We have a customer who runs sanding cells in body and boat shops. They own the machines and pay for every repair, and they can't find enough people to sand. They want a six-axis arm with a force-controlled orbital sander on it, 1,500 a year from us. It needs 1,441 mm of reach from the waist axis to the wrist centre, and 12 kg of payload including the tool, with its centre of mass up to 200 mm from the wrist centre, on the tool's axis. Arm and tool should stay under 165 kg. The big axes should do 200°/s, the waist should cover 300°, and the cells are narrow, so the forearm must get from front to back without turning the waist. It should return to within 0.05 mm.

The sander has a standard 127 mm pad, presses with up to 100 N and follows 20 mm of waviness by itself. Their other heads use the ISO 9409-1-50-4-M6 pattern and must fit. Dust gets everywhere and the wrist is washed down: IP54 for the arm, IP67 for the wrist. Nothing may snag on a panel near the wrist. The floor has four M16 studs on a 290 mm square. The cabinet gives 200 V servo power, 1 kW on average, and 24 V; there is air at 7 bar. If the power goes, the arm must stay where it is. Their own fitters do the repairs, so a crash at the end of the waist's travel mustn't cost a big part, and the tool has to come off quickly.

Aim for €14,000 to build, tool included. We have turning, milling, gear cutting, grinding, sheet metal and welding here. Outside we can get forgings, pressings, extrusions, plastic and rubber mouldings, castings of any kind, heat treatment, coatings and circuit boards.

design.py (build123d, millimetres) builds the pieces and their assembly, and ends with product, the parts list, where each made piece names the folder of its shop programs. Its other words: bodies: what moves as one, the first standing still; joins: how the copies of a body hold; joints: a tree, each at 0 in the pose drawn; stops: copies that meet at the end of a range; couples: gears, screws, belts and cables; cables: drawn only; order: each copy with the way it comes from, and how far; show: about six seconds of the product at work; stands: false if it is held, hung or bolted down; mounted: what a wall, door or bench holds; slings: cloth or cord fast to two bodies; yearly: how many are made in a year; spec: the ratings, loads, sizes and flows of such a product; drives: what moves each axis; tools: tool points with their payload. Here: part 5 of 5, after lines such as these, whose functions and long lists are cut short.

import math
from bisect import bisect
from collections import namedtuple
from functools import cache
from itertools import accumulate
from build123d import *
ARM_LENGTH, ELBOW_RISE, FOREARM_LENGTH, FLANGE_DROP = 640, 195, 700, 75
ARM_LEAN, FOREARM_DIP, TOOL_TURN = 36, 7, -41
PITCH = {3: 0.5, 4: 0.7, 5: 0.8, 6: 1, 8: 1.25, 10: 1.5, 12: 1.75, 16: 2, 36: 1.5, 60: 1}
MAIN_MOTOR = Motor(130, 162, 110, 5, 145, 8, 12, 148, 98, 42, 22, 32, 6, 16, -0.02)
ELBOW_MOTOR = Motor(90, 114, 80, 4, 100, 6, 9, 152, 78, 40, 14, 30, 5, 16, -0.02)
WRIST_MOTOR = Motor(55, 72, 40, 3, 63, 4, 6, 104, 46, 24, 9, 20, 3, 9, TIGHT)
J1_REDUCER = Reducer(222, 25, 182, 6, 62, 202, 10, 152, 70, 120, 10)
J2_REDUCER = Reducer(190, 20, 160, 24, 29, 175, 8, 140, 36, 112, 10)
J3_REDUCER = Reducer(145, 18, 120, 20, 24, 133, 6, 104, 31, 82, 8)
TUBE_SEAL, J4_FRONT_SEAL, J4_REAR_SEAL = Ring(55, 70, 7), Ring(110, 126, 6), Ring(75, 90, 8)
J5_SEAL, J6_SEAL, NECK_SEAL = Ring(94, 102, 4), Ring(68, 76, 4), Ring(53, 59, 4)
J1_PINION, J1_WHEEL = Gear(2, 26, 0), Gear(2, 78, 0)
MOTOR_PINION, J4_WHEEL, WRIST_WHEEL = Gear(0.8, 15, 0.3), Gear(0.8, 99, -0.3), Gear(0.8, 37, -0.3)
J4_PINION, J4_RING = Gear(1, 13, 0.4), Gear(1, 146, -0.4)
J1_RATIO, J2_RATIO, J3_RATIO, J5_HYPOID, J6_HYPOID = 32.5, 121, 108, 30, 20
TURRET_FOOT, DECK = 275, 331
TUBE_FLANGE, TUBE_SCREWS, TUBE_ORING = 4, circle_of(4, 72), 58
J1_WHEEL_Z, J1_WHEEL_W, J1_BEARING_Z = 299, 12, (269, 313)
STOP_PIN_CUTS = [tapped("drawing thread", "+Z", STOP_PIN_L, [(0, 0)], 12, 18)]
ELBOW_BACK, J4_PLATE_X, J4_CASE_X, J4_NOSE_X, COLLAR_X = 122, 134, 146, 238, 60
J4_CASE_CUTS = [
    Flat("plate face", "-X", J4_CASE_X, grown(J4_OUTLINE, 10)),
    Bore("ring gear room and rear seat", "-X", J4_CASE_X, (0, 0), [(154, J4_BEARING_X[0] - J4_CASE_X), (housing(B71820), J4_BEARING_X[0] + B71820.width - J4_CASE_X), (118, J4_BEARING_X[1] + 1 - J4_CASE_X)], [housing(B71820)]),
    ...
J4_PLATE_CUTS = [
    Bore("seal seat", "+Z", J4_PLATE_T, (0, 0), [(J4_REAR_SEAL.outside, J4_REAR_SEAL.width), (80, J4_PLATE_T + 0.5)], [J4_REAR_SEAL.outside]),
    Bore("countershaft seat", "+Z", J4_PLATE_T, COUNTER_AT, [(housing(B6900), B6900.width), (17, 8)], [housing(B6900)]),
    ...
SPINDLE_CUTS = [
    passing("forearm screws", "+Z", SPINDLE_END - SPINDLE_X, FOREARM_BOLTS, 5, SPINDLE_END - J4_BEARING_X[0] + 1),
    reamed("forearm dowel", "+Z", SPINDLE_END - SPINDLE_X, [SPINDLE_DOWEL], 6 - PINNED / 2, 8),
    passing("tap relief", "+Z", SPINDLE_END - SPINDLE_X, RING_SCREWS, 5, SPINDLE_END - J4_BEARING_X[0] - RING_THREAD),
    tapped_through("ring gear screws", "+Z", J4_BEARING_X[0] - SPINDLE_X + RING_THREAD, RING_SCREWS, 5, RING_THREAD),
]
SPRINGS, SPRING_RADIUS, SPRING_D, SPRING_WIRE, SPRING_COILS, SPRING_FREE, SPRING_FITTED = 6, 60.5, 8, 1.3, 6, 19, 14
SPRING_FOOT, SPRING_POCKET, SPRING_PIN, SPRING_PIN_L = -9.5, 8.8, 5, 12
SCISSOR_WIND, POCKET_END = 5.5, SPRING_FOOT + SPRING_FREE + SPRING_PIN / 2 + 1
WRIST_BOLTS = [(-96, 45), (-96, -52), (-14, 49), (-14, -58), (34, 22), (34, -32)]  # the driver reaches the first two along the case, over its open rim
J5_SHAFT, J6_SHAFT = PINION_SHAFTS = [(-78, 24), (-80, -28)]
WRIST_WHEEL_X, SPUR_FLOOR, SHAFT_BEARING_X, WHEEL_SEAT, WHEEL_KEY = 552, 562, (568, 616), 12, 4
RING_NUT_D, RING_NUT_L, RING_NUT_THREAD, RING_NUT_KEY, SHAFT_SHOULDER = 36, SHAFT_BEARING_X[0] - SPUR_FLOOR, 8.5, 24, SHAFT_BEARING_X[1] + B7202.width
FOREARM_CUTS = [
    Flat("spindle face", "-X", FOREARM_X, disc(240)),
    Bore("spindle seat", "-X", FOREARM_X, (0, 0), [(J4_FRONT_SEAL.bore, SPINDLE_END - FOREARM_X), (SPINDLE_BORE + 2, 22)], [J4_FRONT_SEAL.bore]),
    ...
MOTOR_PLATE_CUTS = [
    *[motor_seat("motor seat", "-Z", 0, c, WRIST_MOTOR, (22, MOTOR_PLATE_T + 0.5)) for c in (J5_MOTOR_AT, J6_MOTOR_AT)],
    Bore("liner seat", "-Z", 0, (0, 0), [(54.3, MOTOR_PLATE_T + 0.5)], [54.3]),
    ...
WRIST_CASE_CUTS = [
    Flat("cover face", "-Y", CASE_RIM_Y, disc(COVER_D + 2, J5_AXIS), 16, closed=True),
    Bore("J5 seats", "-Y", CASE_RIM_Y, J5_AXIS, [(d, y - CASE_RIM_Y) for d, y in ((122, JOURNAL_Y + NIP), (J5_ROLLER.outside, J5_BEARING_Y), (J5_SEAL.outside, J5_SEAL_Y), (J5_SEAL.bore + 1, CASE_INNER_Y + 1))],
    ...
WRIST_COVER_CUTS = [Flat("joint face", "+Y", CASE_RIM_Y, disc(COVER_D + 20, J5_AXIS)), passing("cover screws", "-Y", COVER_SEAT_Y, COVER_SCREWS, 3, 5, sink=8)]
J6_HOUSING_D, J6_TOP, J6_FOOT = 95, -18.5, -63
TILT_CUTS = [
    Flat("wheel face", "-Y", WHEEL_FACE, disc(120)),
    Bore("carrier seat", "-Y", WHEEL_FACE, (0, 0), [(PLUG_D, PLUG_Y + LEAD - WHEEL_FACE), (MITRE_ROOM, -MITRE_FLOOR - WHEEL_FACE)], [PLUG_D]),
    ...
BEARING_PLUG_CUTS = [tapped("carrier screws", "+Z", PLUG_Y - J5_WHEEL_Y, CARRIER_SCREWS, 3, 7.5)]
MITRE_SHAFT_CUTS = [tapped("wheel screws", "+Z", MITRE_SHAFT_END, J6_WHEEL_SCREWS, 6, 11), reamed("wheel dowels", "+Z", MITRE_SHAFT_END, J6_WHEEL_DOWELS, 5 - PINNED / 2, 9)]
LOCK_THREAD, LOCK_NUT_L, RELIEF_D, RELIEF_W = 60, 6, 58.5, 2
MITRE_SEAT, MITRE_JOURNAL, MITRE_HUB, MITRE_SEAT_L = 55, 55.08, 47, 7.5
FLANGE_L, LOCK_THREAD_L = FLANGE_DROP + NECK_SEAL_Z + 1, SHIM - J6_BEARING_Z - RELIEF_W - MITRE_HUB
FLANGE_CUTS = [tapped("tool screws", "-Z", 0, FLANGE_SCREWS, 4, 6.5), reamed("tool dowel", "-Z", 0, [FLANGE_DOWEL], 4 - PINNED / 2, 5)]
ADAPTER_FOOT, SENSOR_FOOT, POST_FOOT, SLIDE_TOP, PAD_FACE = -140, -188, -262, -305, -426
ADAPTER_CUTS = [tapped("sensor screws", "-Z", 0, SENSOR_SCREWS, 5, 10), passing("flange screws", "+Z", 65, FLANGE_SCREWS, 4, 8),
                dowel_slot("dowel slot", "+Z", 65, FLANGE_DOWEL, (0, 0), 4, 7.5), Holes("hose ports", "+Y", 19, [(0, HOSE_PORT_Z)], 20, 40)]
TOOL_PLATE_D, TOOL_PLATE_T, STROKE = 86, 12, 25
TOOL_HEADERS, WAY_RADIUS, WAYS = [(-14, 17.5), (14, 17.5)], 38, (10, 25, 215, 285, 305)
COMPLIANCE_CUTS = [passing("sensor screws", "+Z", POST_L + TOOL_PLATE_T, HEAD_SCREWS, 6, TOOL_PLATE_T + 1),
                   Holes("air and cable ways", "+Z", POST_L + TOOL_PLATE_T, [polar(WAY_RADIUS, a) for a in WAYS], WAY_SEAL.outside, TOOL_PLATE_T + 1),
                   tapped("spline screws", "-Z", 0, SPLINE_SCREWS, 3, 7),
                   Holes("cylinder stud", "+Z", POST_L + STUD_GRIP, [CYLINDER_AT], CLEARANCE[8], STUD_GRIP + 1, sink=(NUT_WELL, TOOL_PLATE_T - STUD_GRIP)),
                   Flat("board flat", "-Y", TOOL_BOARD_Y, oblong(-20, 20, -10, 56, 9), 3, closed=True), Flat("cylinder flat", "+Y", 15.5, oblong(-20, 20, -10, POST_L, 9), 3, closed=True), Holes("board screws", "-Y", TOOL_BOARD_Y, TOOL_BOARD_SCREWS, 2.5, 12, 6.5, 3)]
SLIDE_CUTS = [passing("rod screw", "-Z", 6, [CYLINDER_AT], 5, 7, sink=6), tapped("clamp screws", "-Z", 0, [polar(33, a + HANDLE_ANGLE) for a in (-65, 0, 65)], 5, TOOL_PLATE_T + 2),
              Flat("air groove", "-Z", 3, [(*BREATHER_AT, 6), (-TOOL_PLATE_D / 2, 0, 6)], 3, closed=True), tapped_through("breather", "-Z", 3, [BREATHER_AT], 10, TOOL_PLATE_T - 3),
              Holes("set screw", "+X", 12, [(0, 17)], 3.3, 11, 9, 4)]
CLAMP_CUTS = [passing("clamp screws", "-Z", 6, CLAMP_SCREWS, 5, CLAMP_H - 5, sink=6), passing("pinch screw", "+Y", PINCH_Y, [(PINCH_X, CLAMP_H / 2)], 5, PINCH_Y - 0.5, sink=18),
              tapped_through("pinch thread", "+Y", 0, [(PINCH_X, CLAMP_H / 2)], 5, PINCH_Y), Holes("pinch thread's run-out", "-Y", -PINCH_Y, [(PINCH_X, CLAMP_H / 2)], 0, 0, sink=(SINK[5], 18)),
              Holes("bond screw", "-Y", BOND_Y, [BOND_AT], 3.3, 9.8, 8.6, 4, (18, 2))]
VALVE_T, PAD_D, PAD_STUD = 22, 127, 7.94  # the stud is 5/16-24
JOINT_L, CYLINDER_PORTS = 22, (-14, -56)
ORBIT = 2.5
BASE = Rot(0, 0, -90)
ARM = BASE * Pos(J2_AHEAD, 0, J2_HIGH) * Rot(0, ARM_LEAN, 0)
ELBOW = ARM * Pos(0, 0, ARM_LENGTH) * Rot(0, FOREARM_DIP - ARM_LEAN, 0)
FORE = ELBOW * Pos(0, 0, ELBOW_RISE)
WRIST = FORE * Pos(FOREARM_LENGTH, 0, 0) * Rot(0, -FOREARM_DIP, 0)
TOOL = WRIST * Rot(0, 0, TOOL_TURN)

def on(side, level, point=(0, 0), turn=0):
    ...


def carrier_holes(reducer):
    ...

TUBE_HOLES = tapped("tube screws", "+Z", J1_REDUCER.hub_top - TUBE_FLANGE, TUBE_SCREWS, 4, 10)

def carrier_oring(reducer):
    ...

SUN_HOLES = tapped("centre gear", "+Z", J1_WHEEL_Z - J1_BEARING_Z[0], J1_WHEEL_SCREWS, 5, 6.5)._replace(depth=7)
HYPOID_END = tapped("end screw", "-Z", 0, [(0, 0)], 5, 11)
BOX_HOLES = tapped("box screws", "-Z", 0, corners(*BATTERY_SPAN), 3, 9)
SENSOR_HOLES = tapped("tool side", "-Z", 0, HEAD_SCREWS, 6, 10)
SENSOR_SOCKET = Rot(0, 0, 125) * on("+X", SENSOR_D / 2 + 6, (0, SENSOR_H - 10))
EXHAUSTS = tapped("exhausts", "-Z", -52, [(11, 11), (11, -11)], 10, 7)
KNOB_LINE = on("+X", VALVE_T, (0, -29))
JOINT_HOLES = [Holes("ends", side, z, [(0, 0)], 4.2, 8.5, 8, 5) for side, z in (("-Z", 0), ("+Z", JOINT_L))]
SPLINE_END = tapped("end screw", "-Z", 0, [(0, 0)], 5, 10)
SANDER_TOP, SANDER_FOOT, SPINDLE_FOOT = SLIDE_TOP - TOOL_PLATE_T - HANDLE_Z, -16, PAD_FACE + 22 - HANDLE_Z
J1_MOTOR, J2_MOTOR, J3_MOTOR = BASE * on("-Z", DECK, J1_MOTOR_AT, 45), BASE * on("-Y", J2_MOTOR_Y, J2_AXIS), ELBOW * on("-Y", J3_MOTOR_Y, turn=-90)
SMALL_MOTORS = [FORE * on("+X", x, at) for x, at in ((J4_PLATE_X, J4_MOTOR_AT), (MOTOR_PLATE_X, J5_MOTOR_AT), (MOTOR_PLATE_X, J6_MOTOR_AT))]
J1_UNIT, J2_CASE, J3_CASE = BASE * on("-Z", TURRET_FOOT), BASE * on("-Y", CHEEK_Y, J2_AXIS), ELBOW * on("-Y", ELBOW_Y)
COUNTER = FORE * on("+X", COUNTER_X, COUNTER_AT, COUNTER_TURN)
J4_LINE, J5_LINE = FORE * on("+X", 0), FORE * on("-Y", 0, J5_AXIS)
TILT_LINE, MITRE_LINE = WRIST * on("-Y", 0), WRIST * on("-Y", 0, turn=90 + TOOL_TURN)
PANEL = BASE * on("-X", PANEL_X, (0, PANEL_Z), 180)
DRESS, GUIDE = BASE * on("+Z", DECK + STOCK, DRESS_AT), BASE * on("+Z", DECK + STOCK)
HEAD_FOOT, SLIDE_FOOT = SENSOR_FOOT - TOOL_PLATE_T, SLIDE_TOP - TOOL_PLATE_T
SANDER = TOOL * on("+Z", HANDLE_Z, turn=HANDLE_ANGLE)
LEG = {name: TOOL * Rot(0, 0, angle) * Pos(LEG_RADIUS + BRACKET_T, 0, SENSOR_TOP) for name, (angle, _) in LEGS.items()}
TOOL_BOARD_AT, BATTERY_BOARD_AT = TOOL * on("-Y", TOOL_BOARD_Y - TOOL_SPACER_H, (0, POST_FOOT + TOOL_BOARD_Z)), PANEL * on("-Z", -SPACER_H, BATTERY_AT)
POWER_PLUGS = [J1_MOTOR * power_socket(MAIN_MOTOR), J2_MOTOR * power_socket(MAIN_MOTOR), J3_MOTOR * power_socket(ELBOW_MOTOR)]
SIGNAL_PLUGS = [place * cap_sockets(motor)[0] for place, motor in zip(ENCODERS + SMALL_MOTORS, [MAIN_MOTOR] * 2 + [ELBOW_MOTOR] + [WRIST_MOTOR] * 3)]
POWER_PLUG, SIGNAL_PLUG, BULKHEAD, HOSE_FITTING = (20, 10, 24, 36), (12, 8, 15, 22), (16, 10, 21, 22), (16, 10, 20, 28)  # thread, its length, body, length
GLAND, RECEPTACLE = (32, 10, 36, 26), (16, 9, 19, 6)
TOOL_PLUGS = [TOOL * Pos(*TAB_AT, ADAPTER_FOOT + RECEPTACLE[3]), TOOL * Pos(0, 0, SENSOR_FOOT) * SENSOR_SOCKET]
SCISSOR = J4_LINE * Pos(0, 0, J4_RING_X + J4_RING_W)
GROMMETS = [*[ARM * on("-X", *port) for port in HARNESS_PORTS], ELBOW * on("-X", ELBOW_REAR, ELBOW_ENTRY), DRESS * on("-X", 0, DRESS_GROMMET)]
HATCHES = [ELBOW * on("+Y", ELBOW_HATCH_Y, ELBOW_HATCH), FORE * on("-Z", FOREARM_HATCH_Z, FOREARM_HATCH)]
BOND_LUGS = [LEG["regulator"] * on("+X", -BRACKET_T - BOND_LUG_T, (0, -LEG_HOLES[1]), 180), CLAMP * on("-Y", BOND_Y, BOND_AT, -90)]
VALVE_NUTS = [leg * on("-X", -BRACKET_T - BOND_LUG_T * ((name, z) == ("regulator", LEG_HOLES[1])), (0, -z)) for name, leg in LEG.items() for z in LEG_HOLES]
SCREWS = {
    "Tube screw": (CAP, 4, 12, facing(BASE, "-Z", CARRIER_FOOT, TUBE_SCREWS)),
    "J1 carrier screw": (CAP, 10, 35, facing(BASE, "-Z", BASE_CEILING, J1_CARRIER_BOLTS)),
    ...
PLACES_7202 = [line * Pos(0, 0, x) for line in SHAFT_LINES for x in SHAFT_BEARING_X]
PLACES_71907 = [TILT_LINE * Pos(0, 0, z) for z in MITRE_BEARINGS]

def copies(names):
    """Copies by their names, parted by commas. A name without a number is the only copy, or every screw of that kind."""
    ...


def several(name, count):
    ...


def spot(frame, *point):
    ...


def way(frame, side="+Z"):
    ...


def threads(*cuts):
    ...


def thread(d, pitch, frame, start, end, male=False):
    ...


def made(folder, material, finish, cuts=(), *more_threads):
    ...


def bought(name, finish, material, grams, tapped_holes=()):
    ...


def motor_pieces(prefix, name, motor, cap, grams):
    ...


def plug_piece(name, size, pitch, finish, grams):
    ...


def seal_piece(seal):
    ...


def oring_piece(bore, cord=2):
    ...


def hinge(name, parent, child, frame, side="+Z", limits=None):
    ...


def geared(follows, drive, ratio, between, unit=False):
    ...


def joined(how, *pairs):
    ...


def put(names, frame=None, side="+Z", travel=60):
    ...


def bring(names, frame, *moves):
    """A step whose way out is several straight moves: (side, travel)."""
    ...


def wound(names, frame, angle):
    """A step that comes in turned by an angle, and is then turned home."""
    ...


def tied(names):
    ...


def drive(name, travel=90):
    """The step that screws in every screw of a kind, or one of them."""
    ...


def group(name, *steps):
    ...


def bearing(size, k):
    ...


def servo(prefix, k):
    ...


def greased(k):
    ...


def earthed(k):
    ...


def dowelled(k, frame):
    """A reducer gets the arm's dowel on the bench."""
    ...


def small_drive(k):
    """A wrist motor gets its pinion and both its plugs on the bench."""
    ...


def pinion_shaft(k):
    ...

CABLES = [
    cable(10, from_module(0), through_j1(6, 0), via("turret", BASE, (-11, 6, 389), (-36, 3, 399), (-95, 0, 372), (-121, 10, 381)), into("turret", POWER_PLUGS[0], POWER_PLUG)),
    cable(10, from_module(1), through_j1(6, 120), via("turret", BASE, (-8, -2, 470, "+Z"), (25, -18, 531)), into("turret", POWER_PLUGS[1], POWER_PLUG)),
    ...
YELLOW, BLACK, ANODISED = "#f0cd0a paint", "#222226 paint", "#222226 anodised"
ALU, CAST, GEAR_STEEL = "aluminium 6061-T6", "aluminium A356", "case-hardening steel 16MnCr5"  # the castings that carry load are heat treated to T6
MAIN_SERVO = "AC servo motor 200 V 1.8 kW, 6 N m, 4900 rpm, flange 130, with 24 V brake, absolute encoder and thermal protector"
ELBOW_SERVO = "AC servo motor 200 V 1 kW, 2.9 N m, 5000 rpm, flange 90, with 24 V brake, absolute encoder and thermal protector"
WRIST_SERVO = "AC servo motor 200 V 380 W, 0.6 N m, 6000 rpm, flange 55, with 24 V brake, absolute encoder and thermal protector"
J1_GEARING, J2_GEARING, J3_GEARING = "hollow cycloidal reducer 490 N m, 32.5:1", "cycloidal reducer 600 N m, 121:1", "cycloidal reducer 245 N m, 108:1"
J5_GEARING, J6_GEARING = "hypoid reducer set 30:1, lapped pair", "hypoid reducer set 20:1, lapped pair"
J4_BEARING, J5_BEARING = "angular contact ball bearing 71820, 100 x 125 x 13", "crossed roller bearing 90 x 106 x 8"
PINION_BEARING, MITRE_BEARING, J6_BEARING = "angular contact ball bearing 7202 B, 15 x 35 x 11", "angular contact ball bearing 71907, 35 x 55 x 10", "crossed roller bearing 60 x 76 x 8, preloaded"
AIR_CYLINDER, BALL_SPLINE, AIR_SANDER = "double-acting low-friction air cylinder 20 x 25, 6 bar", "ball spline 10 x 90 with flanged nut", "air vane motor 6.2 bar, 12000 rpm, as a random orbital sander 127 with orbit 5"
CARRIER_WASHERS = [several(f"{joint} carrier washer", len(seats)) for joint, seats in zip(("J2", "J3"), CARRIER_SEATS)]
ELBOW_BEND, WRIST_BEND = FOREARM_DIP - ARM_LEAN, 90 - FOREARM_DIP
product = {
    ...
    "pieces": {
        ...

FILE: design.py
        "J4 case": made("j4_case", CAST, YELLOW, J4_CASE_CUTS),
        "Forearm": made("forearm", CAST, YELLOW, FOREARM_CUTS),
        "Wrist case": made("wrist_case", CAST, BLACK, WRIST_CASE_CUTS, *[thread(RING_NUT_D, PITCH[RING_NUT_D], on("+X", SPUR_FLOOR, c), 0, RING_NUT_THREAD) for c in PINION_SHAFTS]),
        "Wrist cover": made("wrist_cover", CAST, BLACK, WRIST_COVER_CUTS),
        "Tilting housing": made("tilting_housing", CAST, BLACK, TILT_CUTS),
        "J4 plate": made("j4_plate", ALU, YELLOW, J4_PLATE_CUTS),

        "Motor plate": made("motor_plate", ALU, BLACK, MOTOR_PLATE_CUTS),
        "Centre gear": made("centre_gear", GEAR_STEEL, "steel"),
        "J1 pinion": made("j1_pinion", GEAR_STEEL, "steel"),
        "Motor pinion": made("motor_pinion", GEAR_STEEL, "steel"),
        "J4 wheel": made("j4_wheel", GEAR_STEEL, "steel"),
        "Countershaft": made("countershaft", GEAR_STEEL, "steel"),
        "Ring gear": made("ring_gear", GEAR_STEEL, "steel"),
        "Scissor gear": made("scissor_gear", GEAR_STEEL, "steel"),
        "Scissor spring": made("scissor_spring", "spring steel", "steel"),
        "Wrist wheel": made("wrist_wheel", GEAR_STEEL, "steel"),
        "Mitre shaft": made("mitre_shaft", GEAR_STEEL, "steel", MITRE_SHAFT_CUTS),
        "Mitre ring": made("mitre_ring", GEAR_STEEL, "steel"),
        "Cable tube": made("cable_tube", "steel C45", "blackened steel"),
        "J4 spindle": made("j4_spindle", "alloy steel 42CrMo4", "blackened steel", SPINDLE_CUTS),
        "Flange": made("flange", "alloy steel 42CrMo4", "blackened steel", FLANGE_CUTS, thread(LOCK_THREAD, PITCH[LOCK_THREAD], Pos(0, 0, FLANGE_DROP - MITRE_HUB), 0, -LOCK_THREAD_L, True)),
        "Flange nut": made("flange_nut", "steel C45", "steel", (), thread(LOCK_THREAD, PITCH[LOCK_THREAD], Location(), 0, LOCK_NUT_L)),
        "Ring nut": made("ring_nut", "free-cutting steel 11SMnPb30", "steel", (), thread(RING_NUT_D, PITCH[RING_NUT_D], Location(), RING_NUT_L, 0, True)),
        "Wear sleeve": made("wear_sleeve", "bearing steel 100Cr6", "steel"),
        "Stop pin": made("stop_pin", "structural steel S355", "blackened steel", STOP_PIN_CUTS),
        "Outer spacer": made("outer_spacer", "free-cutting steel 11SMnPb30", "steel"),
        "Shaft spacer": made("shaft_spacer", "free-cutting steel 11SMnPb30", "steel"),
        "Mitre spacer": made("mitre_spacer", "free-cutting steel 11SMnPb30", "steel"),
        "Wheel spacer": made("wheel_spacer", "free-cutting steel 11SMnPb30", "steel"),
        "Preload ring": made("preload_ring", "steel C45", "steel"),
        "J5 retainer": made("j5_retainer", "steel C45", "steel"),
        "J6 retainer": made("j6_retainer", ALU, ANODISED),
        "Bearing carrier": made("bearing_carrier", "aluminium 7075-T6", "aluminium", BEARING_PLUG_CUTS),
        "Bore liner": made("bore_liner", "aluminium 6063-T6", "aluminium"),
        "Liner collar": made("liner_collar", "acetal (POM)", "black plastic"),
        "Shoulder cap": made("shoulder_cap", "ABS", "#f0cd0a plastic"),
        "Elbow cap": made("elbow_cap", "ABS", "#f0cd0a plastic"),
        "Connector plate": made("connector_plate", "steel DC01", "zinc steel"),
        "J6 wheel shim": made("wheel_shim", "steel DC01", "steel"),
        "Harness guide": made("harness_guide", "steel DC01", "black paint"),
        "Service cover": made("service_cover", "steel DC01", YELLOW),
        "Saddle": made("saddle", "steel DC01", "black paint"),
        "Dress bracket": made("dress_bracket", "steel DC01", "black paint"),
        "Valve bracket": made("valve_bracket", "structural steel S355", "black paint"),
        "Battery board": made("battery_board", "FR4", "green plastic"),
        "Tool board": made("tool_board", "FR4", "green plastic"),
        "Tool adapter": made("tool_adapter", ALU, "aluminium", ADAPTER_CUTS),
        "Compliance body": made("compliance_body", ALU, ANODISED, COMPLIANCE_CUTS),
        "Slide plate": made("slide_plate", ALU, ANODISED, SLIDE_CUTS),
        "Sander clamp": made("sander_clamp", ALU, ANODISED, CLAMP_CUTS),
        "Boot": made("boot", "rubber NBR", "#2b2b33 rubber"),
        **motor_pieces("Main", MAIN_SERVO, MAIN_MOTOR, "#b01c2c plastic", (6200, 2100, 1200, 300)),
        **motor_pieces("Elbow", ELBOW_SERVO, ELBOW_MOTOR, "black plastic", (2900, 900, 550, 200)),
        **motor_pieces("Wrist", WRIST_SERVO, WRIST_MOTOR, "#b01c2c plastic", (820, 260, 160, 60)),
        "J1 reducer case": bought(J1_GEARING, "blackened steel", "steel", 6600),
        "J1 carrier": bought(J1_GEARING, "steel", "steel", 8000, threads(carrier_holes(J1_REDUCER), TUBE_HOLES)),
        "J1 sun gear": bought(J1_GEARING, "steel", "steel", 600, threads(SUN_HOLES)),
        "J2 reducer case": bought(J2_GEARING, "blackened steel", "steel", 2900),
        "J2 carrier": bought(J2_GEARING, "steel", "steel", 6000, threads(carrier_holes(J2_REDUCER))),
        "J2 input gear": bought(J2_GEARING, "steel", "steel", 480),
        "J3 reducer case": bought(J3_GEARING, "blackened steel", "steel", 1400),
        "J3 carrier": bought(J3_GEARING, "steel", "steel", 2700, threads(carrier_holes(J3_REDUCER))),
        "J3 input gear": bought(J3_GEARING, "steel", "steel", 250),
        "J5 hypoid pinion": bought(J5_GEARING, "steel", "steel", 140, threads(HYPOID_END)),
        "J5 hypoid wheel": bought(J5_GEARING, "steel", "steel", 185),
        "J6 hypoid pinion": bought(J6_GEARING, "steel", "steel", 144, threads(HYPOID_END)),
        "J6 hypoid wheel": bought(J6_GEARING, "steel", "steel", 380),
        **{f"{ring} ring {size}": {"bought": f"BEARING {size}"} for ring in ("Inner", "Outer") for size in (6000, 6900)},
        "Inner ring 7202": bought(PINION_BEARING, "steel", "steel", 14),
        "Outer ring 7202": bought(PINION_BEARING, "steel", "steel", 31),
        "Inner ring 71907": bought(MITRE_BEARING, "steel", "steel", 27),
        "Outer ring 71907": bought(MITRE_BEARING, "steel", "steel", 48),
        "J6 inner ring": bought(J6_BEARING, "steel", "steel", 32),
        "J6 outer ring": bought(J6_BEARING, "steel", "steel", 58),
        "Inner ring 6812": bought("ball bearing 6812, 60 x 78 x 10", "steel", "steel", 40),
        "Outer ring 6812": bought("ball bearing 6812, 60 x 78 x 10", "steel", "steel", 65),
        "Inner ring 71820": bought(J4_BEARING, "steel", "steel", 120),
        "Outer ring 71820": bought(J4_BEARING, "steel", "steel", 190),
        "J5 inner ring": bought(J5_BEARING, "steel", "steel", 45),
        "J5 outer ring": bought(J5_BEARING, "steel", "steel", 75),
        "Tube seal": seal_piece(TUBE_SEAL), "J4 front seal": seal_piece(J4_FRONT_SEAL), "J4 rear seal": seal_piece(J4_REAR_SEAL), "J5 seal": seal_piece(J5_SEAL), "J6 seal": seal_piece(J6_SEAL),
        "J1 case O-ring": oring_piece(J1_REDUCER.pilot), "J2 case O-ring": oring_piece(J2_REDUCER.pilot), "J3 case O-ring": oring_piece(J3_REDUCER.pilot),
        "Tube O-ring": oring_piece(TUBE_ORING), "Neck seal": seal_piece(NECK_SEAL),
        "Sealing washer": bought("copper sealing washer DIN 7603 A 8 x 14 x 1", "copper", "copper", 1),
        "J2 carrier O-ring": oring_piece(carrier_oring(J2_REDUCER)), "J3 carrier O-ring": oring_piece(carrier_oring(J3_REDUCER)),
        "Main motor O-ring": oring_piece(MAIN_MOTOR.pilot), "Elbow motor O-ring": oring_piece(ELBOW_MOTOR.pilot), "Wrist motor O-ring": oring_piece(WRIST_MOTOR.pilot),
        "Base dowel": {"bought": "ISO2338 8x20"}, "Arm dowel": {"bought": "ISO2338 6x16"}, "Spindle dowel": {"bought": "ISO2338 6x16"},
        "J4 dowel": {"bought": "ISO2338 6x28"}, "Wrist dowel": {"bought": "ISO2338 6x28"}, "Flange dowel": {"bought": "ISO2338 4x10"},
        "J6 wheel dowel": {"bought": "ISO2338 5x16"},
        "Scissor pin": bought(f"grooved pin ISO 8741 {SPRING_PIN} x {SPRING_PIN_L}", "steel", "steel", 1.8),
        "Pinion shim": bought("shim ring DIN 988 25 x 35 x 0.5", "steel", "steel", 1.8),
        "Mitre shim": bought("shim ring 35 x 41 x 0.5", "steel", "steel", 1.4),
        "Flange shim": bought("shim ring 60 x 65 x 0.5", "steel", "steel", 1.9),
        "J5 wheel shim": bought("shim ring 90 x 95 x 0.5", "steel", "steel", 2.7),
        "Countershaft key": bought("parallel key DIN 6885 A 3 x 3 x 16", "steel", "steel", 1),
        "Mitre key": bought("parallel key DIN 6885 A 3 x 3 x 10", "steel", "steel", 0.7),
        "Wheel key": bought("parallel key DIN 6885 A 4 x 4 x 12", "steel", "steel", 1.4),
        "J2 carrier washer": {"bought": "ISO7089 M10", "finish": "blackened steel"}, "J3 carrier washer": {"bought": "ISO7089 M8", "finish": "blackened steel"},
        "Pinion washer": bought("shaft end washer 6.4 x 30 x 3", "steel", "steel", 16),
        "Wheel washer": bought("shaft end washer 5.3 x 18 x 2", "steel", "steel", 4),
        "Board spacer": bought("nylon spacer 3.2 x 6 x 8", "white plastic", "PA6", 0.2),
        "Tool board spacer": bought("nylon spacer 3.2 x 6 x 3", "white plastic", "PA6", 0.1),
        "Earth lug": bought("ring terminal M5, 4 mm2", "copper", "copper", 2),
        "Bond lug": bought("toothed ring terminal M4, 1 mm2", "nickel", "copper", 0.6),
        "Base socket": bought("heavy-duty modular connector size 24 B, keyed, with earth and 55 crimp contacts: 6 of 690 V 40 A, 12 of 500 V 16 A, 12 of 250 V 10 A, 25 of 50 V 4 A", "grey paint", "aluminium", 390),
        "Battery box": bought("battery box with four C cells, 6 V", "black plastic", "ABS", 360, threads(BOX_HOLES)),
        "Air inlet": plug_piece("push-in bulkhead union M16x1.5 for 8 mm tube, 10 bar", BULKHEAD, 1.5, "nickel", 35),
        "Tool socket": plug_piece("keyed panel socket M16x1.5, 12 pins, 24 V 3 A", BULKHEAD, 1.5, "nickel", 30),
        "Conduit gland": plug_piece("conduit gland M32x1.5 with strain relief", GLAND, 1.5, "black plastic", 80),
        "Hose fitting": plug_piece("swivel elbow hose fitting M16x1.5, 10 bar", HOSE_FITTING, 1.5, "black plastic", 35),
        "Power plug": plug_piece("keyed motor plug, 6 pins, 630 V 30 A", POWER_PLUG, 1, "black plastic", 70),
        "Encoder plug": plug_piece("keyed encoder plug M12, 8 pins, 30 V 2 A", SIGNAL_PLUG, 1, "black plastic", 15),
        "Wrist power plug": plug_piece("keyed power plug M12, M-coded, 5 pins and earth, 630 V 8 A", SIGNAL_PLUG, 1, "black plastic", 15),
        "Tool plug": plug_piece("keyed plug M12, 8 pins, 30 V 2 A", SIGNAL_PLUG, 1, "black plastic", 15),
        "Tool receptacle": bought("keyed panel socket M12 with thread M16x1.5, 8 pins, 30 V 2 A", "black plastic", "brass", 18, thread(16, 1.5, Location(), 0, -RECEPTACLE[1], True) + thread(12, 1, Pos(0, 0, RECEPTACLE[3]), 0, -9)),
        "Lock nut": bought("lock nut M16x1.5", "nickel", "brass", 5, thread(16, 1.5, Location(), 0, 4)),
        "Gland nut": bought("lock nut M32x1.5", "nickel", "brass", 13, thread(32, 1.5, Location(), 0, 5)),
        "Valve nut": {"bought": "ISO4032 M4"}, "Socket nut": {"bought": "ISO4032 M4"}, "Earth nut": {"bought": "ISO4032 M5"}, "Cylinder nut": {"bought": "ISO4035 M8"},
        "Earth washer": bought("toothed lock washer DIN 6798 A 5.3", "zinc steel", "steel", 0.25),
        "Sleeve strap": bought("hook-and-loop cable strap 16 wide", "#e3bd1c plastic", "PA6", 4),
        "Harness tie": bought("cable tie 7.6 x 200", "black plastic", "PA6", 2),
        "Motor tie": bought("cable tie 4.8 x 250, heat-stabilised", "black plastic", "PA6", 1.6),
        "Liner tie": bought("cable tie 3.6 x 200", "black plastic", "PA6", 1),
        "Trunk tie": bought("cable tie 4.8 x 160", "black plastic", "PA6", 1),
        "Grommet tie": bought("cable tie 4.8 x 120", "black plastic", "PA6", 0.7),
        "Grommet": bought("rubber sleeve grommet 36 x 18", "black rubber", "rubber NBR", 16),
        "Trunk grommet": bought("rubber sleeve grommet 44 x 37", "black rubber", "rubber NBR", 10),
        "Cap plug": bought("rubber blanking plug 25", "black rubber", "rubber NBR", 3),
        "Line seal": bought("rubber single-line seal 4 x 6.5 x 10", "black rubber", "rubber NBR", 0.3),
        "Breather": bought("porous breather filter M10, 5 micron", "white plastic", "HDPE", 3, thread(10, PITCH[10], Location(), 7, 0, True)),
        "Force sensor": bought("six-axis force sensor 500 N, 24 V 2 W", "#d9dcae paint", "aluminium", 380, threads(SENSOR_HOLES) + thread(12, 1, SENSOR_SOCKET, 0, -9)),
        "Proportional valves": bought("twin proportional pressure valve 24 V 2 W, 6 bar", "black paint", "aluminium", 130, threads(EXHAUSTS)),
        "Regulator": bought("miniature air pressure regulator, 8 bar", "#9fb0b4 paint", "aluminium", 65, thread(6, PITCH[6], KNOB_LINE, 16, 0)),
        "Regulator knob": bought("knurled thumb screw M6x12", "black plastic", "steel", 15, thread(6, PITCH[6], Location(), 12, 0, True)),
        "Sander valve": bought("2/2 solenoid air valve 24 V 4 W, 8 bar, with a through port for the supply", "#3a3d42 paint", "aluminium", 190),
        "Silencer": bought("porous exhaust silencer M10", "#dfe6f2 plastic", "HDPE", 6, thread(10, PITCH[10], Location(), 6, 0, True)),
        "Air cylinder": bought(AIR_CYLINDER, "stainless steel", "stainless steel", 100, thread(8, PITCH[8], Location(), 0, 10, True)),
        "Piston rod": bought(AIR_CYLINDER, "chrome", "stainless steel", 25, thread(5, PITCH[5], Pos(0, 0, SLIDE_TOP + JOINT_L - HEAD_FOOT), 0, -7, True)),
        "Floating joint": bought("floating joint M5", "zinc steel", "steel", 20, threads(*JOINT_HOLES)),
        "Spline nut": bought(BALL_SPLINE, "steel", "steel", 85),
        "Spline shaft": bought(BALL_SPLINE, "steel", "steel", 52, threads(SPLINE_END)),
        "Band clamp": bought("band clamp 80 to 100, a hose clip", "stainless steel", "stainless steel", 18),
        "Sander head": bought(AIR_SANDER, "black plastic", "aluminium", 420, thread(24, 1.5, on("+X", 46), 0, -12)),
        "Sander handle": bought(AIR_SANDER, "#23697a plastic", "PA6-GF30", 220, thread(16, 1.5, on("+X", 174), 0, -12) + thread(24, 1.5, on("+X", 46), 0, -10, True)),
        "Sander lever": bought(AIR_SANDER, "#5a2a2a paint", "steel", 10),
        "Sander spindle": bought(AIR_SANDER, "steel", "steel", 260, thread(PAD_STUD, 1.058, Pos(ORBIT, 0, SPINDLE_FOOT), 0, 12)),
        "Pad": bought("hook-and-loop backing pad 127, stud 5/16-24", "black plastic", "PA6-GF30", 105, thread(PAD_STUD, 1.058, Location(), 22, 32, True)),
        "Abrasive": bought("foam-backed abrasive disc 131", "white plastic", "foam", 9),
        **{name: {"bought": f"{standard} M{d}x{length}", "finish": "blackened steel"} for name, (standard, d, length, _) in SCREWS.items()},
    },
    "bodies": {
        "base": ["Base-1"],
        "turret": copies("Turret, J1 reducer case, J1 case O-ring, Outer ring 6812-2, Tube seal, Stop pin, Dress bracket, Conduit gland-1, Conduit gland-2, Gland nut-1, Gland nut-2, Main stator-1, Main stator-2,"
                         "Main brake-1, Main brake-2, Main encoder-1, Main encoder-2, Main motor O-ring-1, Main motor O-ring-2, Power plug-1, Power plug-2, Encoder plug-1, Encoder plug-2, J2 reducer case,"
                         "J2 case O-ring, J1 case screw, J1 motor screw, J2 motor screw, J2 case screw, Grease plug-1, Grease plug-2, Sealing washer-1, Sealing washer-2, Bracket screw,"
                         "Grease plug-7, Sealing washer-7, Harness guide, Guide screw, Trunk grommet, Trunk tie, Grommet-4, Grommet tie-4"),
        "centre gear": copies("Centre gear, J1 sun gear, Inner ring 6812-1, Inner ring 6812-2, Centre gear screw"),
        "J1 rotor": copies("Main rotor-1, J1 pinion, Pinion washer, Pinion screw"),
        "J2 rotor": copies("Main rotor-2, J2 input gear, J2 draw screw"),
        "arm": copies("Lower arm, J2 carrier, J3 carrier, J2 carrier O-ring, J3 carrier O-ring, Arm dowel-1, Arm dowel-2, Shoulder cap, Elbow cap, Saddle-1, Saddle-2, Grommet-1, Grommet-2, J2 carrier screw,"
                      "J3 carrier screw, Grease plug-3, Grease plug-4, Sealing washer-3, Sealing washer-4, Earth lug-2, Earth washer-2, Earth screw-2, Cap screw, Saddle screw, Cap plug, Grommet tie-1, Grommet tie-2")
        + copies(", ".join(CARRIER_WASHERS)),
        "elbow": copies("Elbow housing, J3 reducer case, J3 case O-ring, Elbow stator, Elbow brake, Elbow encoder, Elbow motor O-ring, Power plug-3, Encoder plug-3, Grommet-3, J4 plate, J4 case, J4 dowel-1,"
                        "J4 dowel-2, Wrist stator-1, Wrist brake-1, Wrist encoder-1, Wrist motor O-ring-1, Outer ring 6900-1, Outer ring 6000-1, Outer ring 71820-1, Outer ring 71820-2,"
                        "Wrist power plug-1, Encoder plug-4, Motor tie, Grommet tie-3, Grease plug-8, Sealing washer-8, Grease plug-9, Sealing washer-9,"
                        "J4 front seal, J4 rear seal, Liner collar, Sleeve strap, J3 case screw, J3 motor screw, J4 case screw, J4 motor screw, Grease plug-5, Sealing washer-5, Collar screw, Service cover-1, Elbow cover screw"),
        "J3 rotor": copies("Elbow rotor, J3 input gear, J3 draw screw"),
        "countershaft": copies("Countershaft, Countershaft key, J4 wheel, Inner ring 6900-1, Inner ring 6000-1"),
        **{f"J{k + 3} rotor": copies(f"Wrist rotor-{k}, Motor pinion-{k}, Wrist draw screw-{k}") for k in (1, 2, 3)},
        "forearm": copies("Forearm, J4 spindle, Preload ring, Ring gear, Scissor gear, Spindle dowel, Inner ring 71820-1, Inner ring 71820-2, Bore liner, Liner tie, Motor plate, Wrist dowel-1, Wrist dowel-2, Wrist case,"
                          "Wrist cover, J5 outer ring, J5 retainer, J5 seal, Ring gear screw, Forearm screw, Wrist screw, Plate screw, Wrist motor screw, J5 retainer screw, Cover screw,"
                          "Grease plug-6, Sealing washer-6, Grease plug-10, Sealing washer-10, Service cover-2, Forearm cover screw, Encoder plug-5, Encoder plug-6")
        + [f"{name}-{k}" for name in ("Wrist stator", "Wrist brake", "Wrist encoder", "Wrist motor O-ring", "Wrist power plug") for k in (2, 3)]
        + [f"{name}-{k + 1}" for name, count in (("Scissor pin", SPRINGS), ("Scissor spring", SPRINGS), ("Outer ring 7202", 4), ("Outer spacer", 2), ("Pinion shim", 2), ("Ring nut", 2)) for k in range(count)],
        **{f"J{k + 4} shaft": copies(f"J{k + 4} hypoid pinion, Wrist wheel-{k}, Wheel key-{k}, Wheel washer-{k}, Wheel screw-{k}, Shaft spacer-{k}, Inner ring 7202-{2 * k - 1}, Inner ring 7202-{2 * k}") for k in (1, 2)},
        "wrist": copies("Tilting housing, Wear sleeve, J5 inner ring, J5 wheel shim, J5 hypoid wheel, Bearing carrier, Outer ring 71907-1, Outer ring 71907-2, J6 outer ring, J6 retainer, J6 seal, Neck seal,"
                        "J5 wheel screw, Bearing carrier screw, J6 retainer screw, Grease plug-11, Sealing washer-11"),
        "mitre shaft": copies("Mitre shaft, J6 hypoid wheel, Mitre shim, Mitre spacer, Wheel spacer, J6 wheel shim, J6 wheel screw, J6 wheel dowel-1, J6 wheel dowel-2, Inner ring 71907-1, Inner ring 71907-2"),
        "flange": copies("Flange, Flange shim, J6 inner ring, Flange nut, Mitre ring, Mitre key, Flange dowel, Tool adapter, Valve bracket, Force sensor, Proportional valves, Silencer-1, Silencer-2, Regulator, Regulator knob, Sander valve,"
                         "Compliance body, Tool board, Tool board spacer-1, Tool board spacer-2, Air cylinder, Cylinder nut, Spline nut, Boot, Band clamp-1, Adapter screw, Sensor screw, Head screw, Spline nut screw,"
                         "Tool board screw, Valve screw, Tool receptacle, Lock nut-3, Tool plug-1, Tool plug-2, Bond lug-1")
        + [f"{name}-{k + 1}" for name, count in (("Valve nut", 6), ("Line seal", len(WAYS))) for k in range(count)],
        "slide": copies("Slide plate, Breather, Spline shaft, Piston rod, Floating joint, Band clamp-2, Sander clamp, Sander head, Sander handle, Sander lever, Hose fitting, Slide screw, Slide set screw, Clamp screw, Pinch screw,"
                        "Bond lug-2, Bond screw"),
        "pad": copies("Sander spindle, Pad, Abrasive"),
    },
    "joins": [
        *joined("press", "Base dowel, J1 carrier", "Arm dowel-1, J2 carrier", "Arm dowel-2, J3 carrier", "J4 dowel-1, J4 case", "J4 dowel-2, J4 case", "Spindle dowel, J4 spindle", "Wrist dowel-1, Wrist case",
                "Wrist dowel-2, Wrist case", "Flange dowel, Flange", "Mitre ring, Flange", "Inner ring 6812-1, J1 sun gear", "Inner ring 6812-2, J1 sun gear",
                "Outer ring 71820-1, J4 case", "Outer ring 71820-2, J4 case", "Inner ring 6000-1, Countershaft",
                "Outer ring 6900-1, J4 plate", "Outer ring 71907-1, Bearing carrier", "Outer ring 71907-2, Bearing carrier", "Wear sleeve, Tilting housing", "Stop pin, Turret",
                "J6 wheel dowel-1, Mitre shaft", "J6 wheel dowel-2, Mitre shaft", *[f"Scissor pin-{k + 1}, Scissor gear" for k in range(SPRINGS)]),
        # rubber that is sold oversize and drawn as it sits
        *joined("press", "Tube seal, Turret", "J4 front seal, J4 case", "J4 rear seal, J4 plate", "J5 seal, Wrist case", "J6 seal, J6 retainer", "Neck seal, Tilting housing",
                "Grommet-1, Lower arm", "Grommet-2, Lower arm", "Grommet-3, Elbow housing", "Grommet-4, Dress bracket", "Trunk grommet, Harness guide", "Cap plug, Elbow cap", *[f"Line seal-{k + 1}, Compliance body" for k in range(len(WAYS))]),
        *joined("press", "Boot, Compliance body", "Boot, Slide plate"),  # the cuffs are stretched on, and the band clamps hold them
        *joined("press", "Sander lever, Sander handle"),  # the throttle comes fitted and stays open
        *joined("clamp", "Sander clamp, Sander head", "Band clamp-1, Boot", "Band clamp-2, Boot"),
        *joined("tie", "Sleeve strap, Power plug-3", "Harness tie, Saddle-3", "Trunk tie, Trunk grommet", "Motor tie, Wrist stator-1", "Liner tie, Bore liner", *[f"Grommet tie-{k}, Grommet-{k}" for k in (1, 2, 3, 4)]),
        *joined("glue", "Bore liner, Motor plate"),
        *joined("glue", "Abrasive, Pad"),  # hook and loop
    ],
    "joints": [
        hinge("J1", "base", "turret", BASE * Pos(0, 0, TURRET_FOOT), "+Z", [-170, 170]),
        hinge("J2", "turret", "arm", ARM, "+Y", [-90 - ARM_LEAN, 145 - ARM_LEAN]),
        hinge("J3", "arm", "elbow", ELBOW, "+Y", [-222 - ELBOW_BEND, 90 - ELBOW_BEND]),  # against the lower arm; with the shoulder's travel it covers 455 against the level
        hinge("J4", "elbow", "forearm", FORE * Pos(J4_NOSE_X, 0, 0), "+X", [-190, 190]),
        # J5 and J6 have the bare arm's ranges; with this tool and its lines the controller keeps them to 280 and 540 in all
        hinge("J5", "forearm", "wrist", WRIST, "+Y", [-180 - WRIST_BEND, 180 - WRIST_BEND]),
        hinge("J6", "wrist", "flange", WRIST * Pos(0, 0, J6_FOOT), "-Z", [-450, 450]),
        {"name": "compliance", "type": "slide", "on": "flange", "moves": "slide", "at": spot(TOOL, 0, 0, POST_FOOT), "axis": way(TOOL), "range": [-STROKE / 2, STROKE / 2]},
        hinge("pad", "slide", "pad", SANDER),
        hinge("centre gear", "turret", "centre gear", BASE * Pos(0, 0, J1_WHEEL_Z)),
        hinge("J1 rotor", "turret", "J1 rotor", J1_MOTOR, "-Z"),
        hinge("J2 rotor", "turret", "J2 rotor", J2_MOTOR, "-Z"),
        hinge("J3 rotor", "elbow", "J3 rotor", J3_MOTOR, "-Z"),
        hinge("countershaft", "elbow", "countershaft", COUNTER),
        hinge("J4 rotor", "elbow", "J4 rotor", SMALL_MOTORS[0]),
        hinge("J5 shaft", "forearm", "J5 shaft", PLACES_7202[0]),
        hinge("J5 rotor", "forearm", "J5 rotor", SMALL_MOTORS[1]),
        hinge("mitre shaft", "wrist", "mitre shaft", PLACES_71907[0]),
        hinge("J6 shaft", "forearm", "J6 shaft", PLACES_7202[2]),
        hinge("J6 rotor", "forearm", "J6 rotor", SMALL_MOTORS[2]),
    ],
    "stops": [{"joint": "compliance", "at": end * STROKE / 2, "between": ["Piston rod-1", "Air cylinder-1"]} for end in (-1, 1)],
    "couples": [
        geared("centre gear", "J1", -J1_RATIO, "J1 sun gear, J1 carrier", unit=True),
        geared("J1 rotor", "centre gear", -J1_WHEEL.teeth / J1_PINION.teeth, "J1 pinion, Centre gear"),
        geared("J2 rotor", "J2", J2_RATIO, "J2 input gear, J2 carrier", unit=True),
        geared("J3 rotor", "J3", -J3_RATIO, "J3 input gear, J3 carrier", unit=True),
        geared("countershaft", "J4", -J4_RING.teeth / J4_PINION.teeth, "Countershaft, Ring gear"),
        geared("J4 rotor", "countershaft", -J4_WHEEL.teeth / MOTOR_PINION.teeth, "Motor pinion-1, J4 wheel"),
        geared("J5 shaft", "J5", J5_HYPOID, "J5 hypoid pinion, J5 hypoid wheel", unit=True),
        geared("J5 rotor", "J5 shaft", -WRIST_WHEEL.teeth / MOTOR_PINION.teeth, "Motor pinion-2, Wrist wheel-1"),
        geared("mitre shaft", "J6", -1, "Mitre shaft, Mitre ring"),
        # the J6 pinion follows the sum of J5 and the mitre shaft, since its wheel turns about the J5 axis; only the second is listed
        geared("J6 shaft", "mitre shaft", J6_HYPOID, "J6 hypoid pinion, J6 hypoid wheel", unit=True),
        geared("J6 rotor", "J6 shaft", -WRIST_WHEEL.teeth / MOTOR_PINION.teeth, "Motor pinion-3, Wrist wheel-2"),
    ],
    "slings": [["Boot-1", "flange", "slide"]],
    "drives": [
        {"joint": "J1", "by": ["Main stator-1", "Main rotor-1"], "rated": 460, "peak": 1225, "speed": 260, "brake": True},
        {"joint": "J2", "by": ["Main stator-2", "Main rotor-2"], "rated": 580, "peak": 1500, "speed": 240, "brake": True},
        {"joint": "J3", "by": ["Elbow stator-1", "Elbow rotor-1"], "rated": 245, "peak": 612, "speed": 260, "brake": True},
        {"joint": "J4", "by": ["Wrist stator-1", "Wrist rotor-1"], "rated": 41, "peak": 120, "speed": 430, "brake": True},
        {"joint": "J5", "by": ["Wrist stator-2", "Wrist rotor-2"], "rated": 32, "peak": 95, "speed": 450, "brake": True},
        {"joint": "J6", "by": ["Wrist stator-3", "Wrist rotor-3"], "rated": 20, "peak": 55, "speed": 720, "brake": True, "with": "J5"},
        {"joint": "compliance", "by": ["Air cylinder-1", "Piston rod-1"], "rated": 100, "peak": 188, "speed": 200},
        {"joint": "pad", "by": ["Sander head-1", "Sander spindle-1"], "rated": 0.3, "peak": 0.6, "speed": 72000},
    ],
    "tools": [{"on": "Flange-1", "at": spot(WRIST, 0, 0, -FLANGE_DROP), "payload_kg": 12}],
    # Rails, all from the controller's cabinet, which also holds the six amplifiers, the stop buttons and two contactors that cut the drives:
    #   servo power, 200 V three-phase from a link of 400 V at most, by the base socket: J1 and J2 28 A peak (10 mm cables, 2.5 mm2, the six 40 A contacts), J3 16 A (9 mm, 1.5 mm2)
    #   and J4 to J6 6 A (6 mm, 0.5 mm2) on the twelve 16 A contacts
    #   brakes, 24 V 3.5 A, one output behind the contactors: a pair in each motor's power cable, on the twelve 10 A contacts; a stop closes all six
    #   encoders, which also report the thermal protectors, 5 V 1.5 A and a serial pair to each amplifier: six cables of their own on 24 signal contacts; the 25th senses the battery
    #   encoder back-up, 6 V 1 mA, from the battery box through the battery board to the encoder lines at the socket
    #   tool, 24 V 1 A and its bus, by the tool socket: the force sensor has its own cable; the tool board reads its tilt sensor and drives both proportional valves and the
    #   sander's valve, which shuts when a stop cuts this rail. Air, 7 bar, by the air inlet: 6.4 are left at the sander, and the regulator gives the cylinder 6.
    #   Both cables unplug at the tool, and the air tube pulls out of its fitting, so that the tool comes off whole by the adapter's screws.
    #   earth: from the socket to the connector plate and the lower arm; the other links by the earth cores of their motors; the sander by its bonding lead
    "cables": CABLES,
    # Every screw and nut but the earths' and the grease plugs goes in with thread locker. Flat joints without an O-ring (J4 plate, spindle to forearm, motor plate,
    # wrist cover, J6 retainer, service covers) take anaerobic flange sealant. Preload ring, spacers and shims are picked by length, which sets preload, tooth contact and play.
    # The harness is laid from the motors to the base, bare contacts first, and these latch into the socket last. The J4 coil is wound and tied in the open, before the elbow housing goes over it.
    # The J5 and J6 leads are plugged on the bench and go through the spindle taped to the liner. For service the coil is untied and unwound: its length lets the wrist come out with the plugs on.
    "order": [
        put("Base"),
        group("centre gear", put("J1 sun gear"), put("Centre gear", BASE), drive("Centre gear screw"), put(bearing(6812, 2), BASE), put(bearing(6812, 1), BASE, "-Z")),
        group("waist", put("J1 reducer case, J1 carrier"), put("Base dowel", BASE, "-Z"), put("Tube O-ring", BASE, "-Z"), put("Cable tube", BASE, "-Z", 140), drive("Tube screw"), put("@centre gear", BASE, travel=80),
              put("J1 case O-ring", BASE, travel=80), put("Turret", BASE, travel=80), drive("J1 case screw"), put("Tube seal", BASE, travel=20), put("Stop pin", BASE, "-Z", 120)),
        put("@waist", BASE, travel=80), drive("J1 carrier screw", 230), *greased(1), *greased(2), *greased(7),
        put("Harness guide", BASE, travel=260), drive("Guide screw", 240), put("Trunk grommet", BASE, travel=240), tied("Trunk tie"),
        dowelled(2, J2_CASE), put("J2 case O-ring", J2_CASE), put("@J2 reducer", J2_CASE, travel=110), drive("J2 case screw"), put("Main motor O-ring-2", J2_MOTOR, "-Z", 220),
        put(servo("Main", 2), J2_MOTOR, "-Z", 240), drive("J2 motor screw", 220), drive("J2 draw screw"),
        group("J1 motor", put(servo("Main", 1)), put("J1 pinion", J1_MOTOR), put("Pinion washer", J1_MOTOR), drive("Pinion screw"), put("Main motor O-ring-1", J1_MOTOR)),
        put("@J1 motor", BASE, travel=280), drive("J1 motor screw", 250),
        group("dress bracket", put("Dress bracket"), put("Conduit gland-1, Conduit gland-2", DRESS, "-X"), put("Gland nut-1, Gland nut-2", DRESS, "+X"), put("Grommet-4", DRESS, "-X")),
        put("@dress bracket", BASE, travel=240), drive("Bracket screw"),
        group("lower arm", put("Lower arm"), put("Grommet-1, Grommet-2", ARM, "-X")),
        put("J2 carrier O-ring", J2_CASE), put("@lower arm", J2_CASE, travel=100), put(CARRIER_WASHERS[0], ARM, "-Y", 110), drive("J2 carrier screw", 110),
        group("flange", put("Flange"), group("J6 retainer", put("J6 retainer"), put("J6 seal", WRIST, "-Z")), put("@J6 retainer", WRIST), put("Flange shim", WRIST), put("J6 inner ring, J6 outer ring", WRIST),
              put("Flange nut", WRIST), put("Mitre key", TOOL, "+Y", 30), put("Mitre ring", WRIST), put("Flange dowel", WRIST, "-Z")),
        group("tilting housing", put("Tilting housing"), put("Wear sleeve", TILT_LINE), put("Neck seal", WRIST, "-Z"), put("@flange", WRIST, "-Z"), drive("J6 retainer screw")),
        group("mitre shaft", put("Mitre shaft"), put(several("J6 wheel dowel", 2), TILT_LINE), put("Mitre shim", TILT_LINE),
              group("carrier", put("Bearing carrier"), put(bearing(71907, 1), TILT_LINE, "-Z"), put("Mitre spacer", TILT_LINE), put(bearing(71907, 2), TILT_LINE),
                    put("J5 hypoid wheel", TILT_LINE), drive("Bearing carrier screw")),
              put("@carrier", TILT_LINE), put("Wheel spacer", TILT_LINE)),
        group("wrist", put("Wrist case"), put("Wrist dowel-1, Wrist dowel-2", FORE, "-X"), put("J5 seal", J5_LINE), put("J5 inner ring, J5 outer ring", J5_LINE), put("J5 retainer", J5_LINE), drive("J5 retainer screw"),
              put("@tilting housing", J5_LINE, "-Z", 120), put("J5 wheel shim", J5_LINE), put("@mitre shaft", J5_LINE, travel=80), drive("J5 wheel screw"),
              *pinion_shaft(1), *pinion_shaft(2), put("Wrist wheel-1, Wrist wheel-2", FORE, "-X"), put("Wheel washer-1, Wheel washer-2", FORE, "-X"), drive("Wheel screw"),
              put("J6 wheel shim", J5_LINE), put("J6 hypoid wheel", J5_LINE), drive("J6 wheel screw"), put("Motor plate", FORE, "-X"), drive("Plate screw"),
              small_drive(2), put("@J5 motor", FORE, "-X"), small_drive(3), put("@J6 motor", FORE, "-X", 200), drive("Wrist motor screw", 170), put("Bore liner", FORE, "-X", 180)),
        group("ring gear", put("Ring gear"), put(several("Scissor spring", SPRINGS), FORE, "+X"),
              group("scissor gear", put("Scissor gear"), put(several("Scissor pin", SPRINGS), FORE, "-X")), wound("@scissor gear", SCISSOR, SCISSOR_WIND)),
        group("J4 gear case", put("J4 case"), put("J4 dowel-1, J4 dowel-2", FORE, "-X"), put(bearing(71820, 1), FORE, "-X", 90), put("Preload ring", FORE, "+X"),
              put(bearing(71820, 2), FORE, "+X"), group("countershaft", put("Countershaft"), put(bearing(6000, 1), FORE, "+X")), put("@countershaft", FORE, "-X", 90),
              put("J4 spindle", FORE, "+X", 120), put("@ring gear", FORE, "-X", 80), drive("Ring gear screw"), put("J4 front seal", FORE, "+X"), put("Spindle dowel", FORE, "+X"),
              put("Forearm", FORE, "+X"), drive("Forearm screw", 140),
              bring("Countershaft key", COUNTER, ("+X", 3), ("-Z", 60)), put("J4 wheel", FORE, "-X"),
              group("J4 plate", put("J4 plate"), put(bearing(6900, 1), FORE, "+X"), put("J4 rear seal", FORE, "+X")), put("@J4 plate", FORE, "-X"),
              small_drive(1), put("@J4 motor", FORE, "-X"), drive("J4 motor screw", 170),
              put("@wrist", FORE, "+X", 480), bring(several("Wrist screw", 2), FORE, ("+X", 45), ("-Y", 60)), *[drive(f"Wrist screw-{k}") for k in range(3, len(WRIST_BOLTS) + 1)],
              put("Wrist cover", J5_LINE), drive("Cover screw"), *greased(6), *greased(10), *greased(11), tied("Liner tie, Motor tie")),

        group("elbow", put("Elbow housing"), put("Liner collar", FORE, "+X", 90), drive("Collar screw"), put("@J4 gear case", FORE, "+X", 170), drive("J4 case screw", 50), *greased(5), *greased(9),
              put("Grommet-3", ELBOW, "-X"), dowelled(3, J3_CASE), put("J3 case O-ring", J3_CASE),
              put("@J3 reducer", J3_CASE, travel=130), drive("J3 case screw"), put("Elbow motor O-ring", J3_MOTOR, "-Z", 110),
              put(servo("Elbow", 1), J3_MOTOR, "-Z", 130), drive("J3 motor screw", 220), drive("J3 draw screw"), put("J3 carrier O-ring", J3_CASE)),
        put("@elbow", ARM, "+Y", 60), put(CARRIER_WASHERS[1], ARM, "-Y", 150), drive("J3 carrier screw", 150),
        *greased(3), *greased(4), *greased(8), *earthed(2), put("Shoulder cap, Elbow cap", ARM, "-Y", 100), drive("Cap screw"), put("Cap plug", ARM, "-Y", 100),
        put("Service cover-1", HATCHES[0]), drive("Elbow cover screw"), put("Service cover-2", HATCHES[1]), drive("Forearm cover screw"),
        *[put(f"Power plug-{k + 1}", place, travel=14) for k, place in enumerate(POWER_PLUGS)], *[put(f"Encoder plug-{k + 1}", place, travel=14) for k, place in enumerate(SIGNAL_PLUGS[:3])],
        put("Saddle-1, Saddle-2", ARM, "-Y"), drive("Saddle screw"), tied("Sleeve strap"), tied(several("Grommet tie", len(GROMMETS))),
        group("connector plate", put("Connector plate"), put("Base socket", PANEL), drive("Socket screw"), put("Air inlet, Tool socket", PANEL), put("Lock nut-1, Lock nut-2", PANEL, "-Z"),
              put("Socket nut-1, Socket nut-2, Socket nut-3, Socket nut-4", PANEL, "-Z"), *earthed(1), put("Earth nut", PANEL), put("Battery box", PANEL),
              put("Board spacer-1, Board spacer-2, Board spacer-3, Board spacer-4", PANEL, "-Z"), put("Battery board", PANEL, "-Z"), drive("Battery screw")),
        bring("Saddle-3", BASE, ("-Z", 30), ("-X", 110)), drive("Base saddle screw", 180),
        tied("Harness tie"), put("@connector plate", PANEL), drive("Panel screw"),
        group("valves", put("Valve bracket"), *[put(name, leg, "+X") for name, leg in zip(("Proportional valves", "Regulator", "Sander valve"), LEG.values())],
              *[drive(name) for name in copies("Valve screw")], put("Bond lug-1", BOND_LUGS[0], "-Z", 25), *[put(f"Valve nut-{k + 1}", place, travel=25) for k, place in enumerate(VALVE_NUTS)],
              put("Tool receptacle", TOOL), put("Lock nut-3", TOOL, "-Z")),
        put("Tool adapter", TOOL, "-Z"), drive("Adapter screw"), put("@valves", TOOL, "-Z"), put("Force sensor", TOOL, "-Z"), drive("Sensor screw"),
        group("compliance body", put("Compliance body"), put("Air cylinder, Piston rod", TOOL, "-Z", 90), put("Cylinder nut", TOOL)), put("@compliance body", TOOL, "-Z"), drive("Head screw"),
        put(several("Line seal", len(WAYS)), TOOL, "-Z", 90), *[put(f"Tool plug-{k + 1}", place, travel=14) for k, place in enumerate(TOOL_PLUGS)],
        put("Tool board spacer-1, Tool board spacer-2", TOOL_BOARD_AT), put("Tool board", TOOL_BOARD_AT), drive("Tool board screw"),
        put("Floating joint", TOOL, "-Z"), put("Spline nut, Spline shaft", TOOL, "-Z", 100), drive("Spline nut screw"),
        group("slide plate", put("Slide plate"), put("Breather", TOOL)),
        put("@slide plate", TOOL, "-Z"), drive("Slide screw"), drive("Slide set screw"), put("Band clamp-1", TOOL, "-Z", 140), put("Boot", TOOL, "-Z", 140), put("Band clamp-2", TOOL, "-Z"),
        put("Regulator knob", LEG["regulator"], "+X"), put("Silencer-1, Silencer-2", TOOL, "-Z"), put("Sander clamp", TOOL, "-Z"), drive("Clamp screw"), put("Sander head, Sander handle, Sander lever, Sander spindle", TOOL, "-Z"), drive("Pinch screw"),
        put("Bond lug-2", BOND_LUGS[1]), drive("Bond screw"), put("Hose fitting", SANDER, "+X"), put("Pad", TOOL, "-Z"), put("Abrasive", TOOL, "-Z"),
    ],
    "show": [
        {"move": {"J1": -35, "J2": -22, "J3": -8, "J4": 45, "J5": -25, "J6": 120, "compliance": -12}, "seconds": 1.2},
        {"move": {"J1": -12, "J2": 0, "J3": 0, "J4": 0, "J5": 0, "J6": -12, "compliance": 2, "pad": 720}, "seconds": 1.2},
        {"move": {"J1": 12, "J6": 12, "pad": 2880}, "seconds": 1.2, "steady": True},
        {"move": {"J2": -12, "J3": 19.5, "J5": -7.5, "pad": 3960}, "seconds": 0.6, "steady": True},
        {"move": {"J1": -12, "J6": -12, "pad": 6120}, "seconds": 1.2, "steady": True},
        {"move": {"J1": 0, "J2": 0, "J3": 0, "J5": 0, "J6": 0, "compliance": 0, "pad": 7200}, "seconds": 0.8},
    ],
    "stands": False,
    "mounted": ["Base-1"],
    "spec": {"grams": 149000,
             "volts": 200, "watts": 1000,
             "loads": [{"on": "Pad-1", "newtons": 100, "way": [0, 0, 1]}, {"on": "Flange-1", "newtons": 120, "way": [0, 0, -1]}]},
}
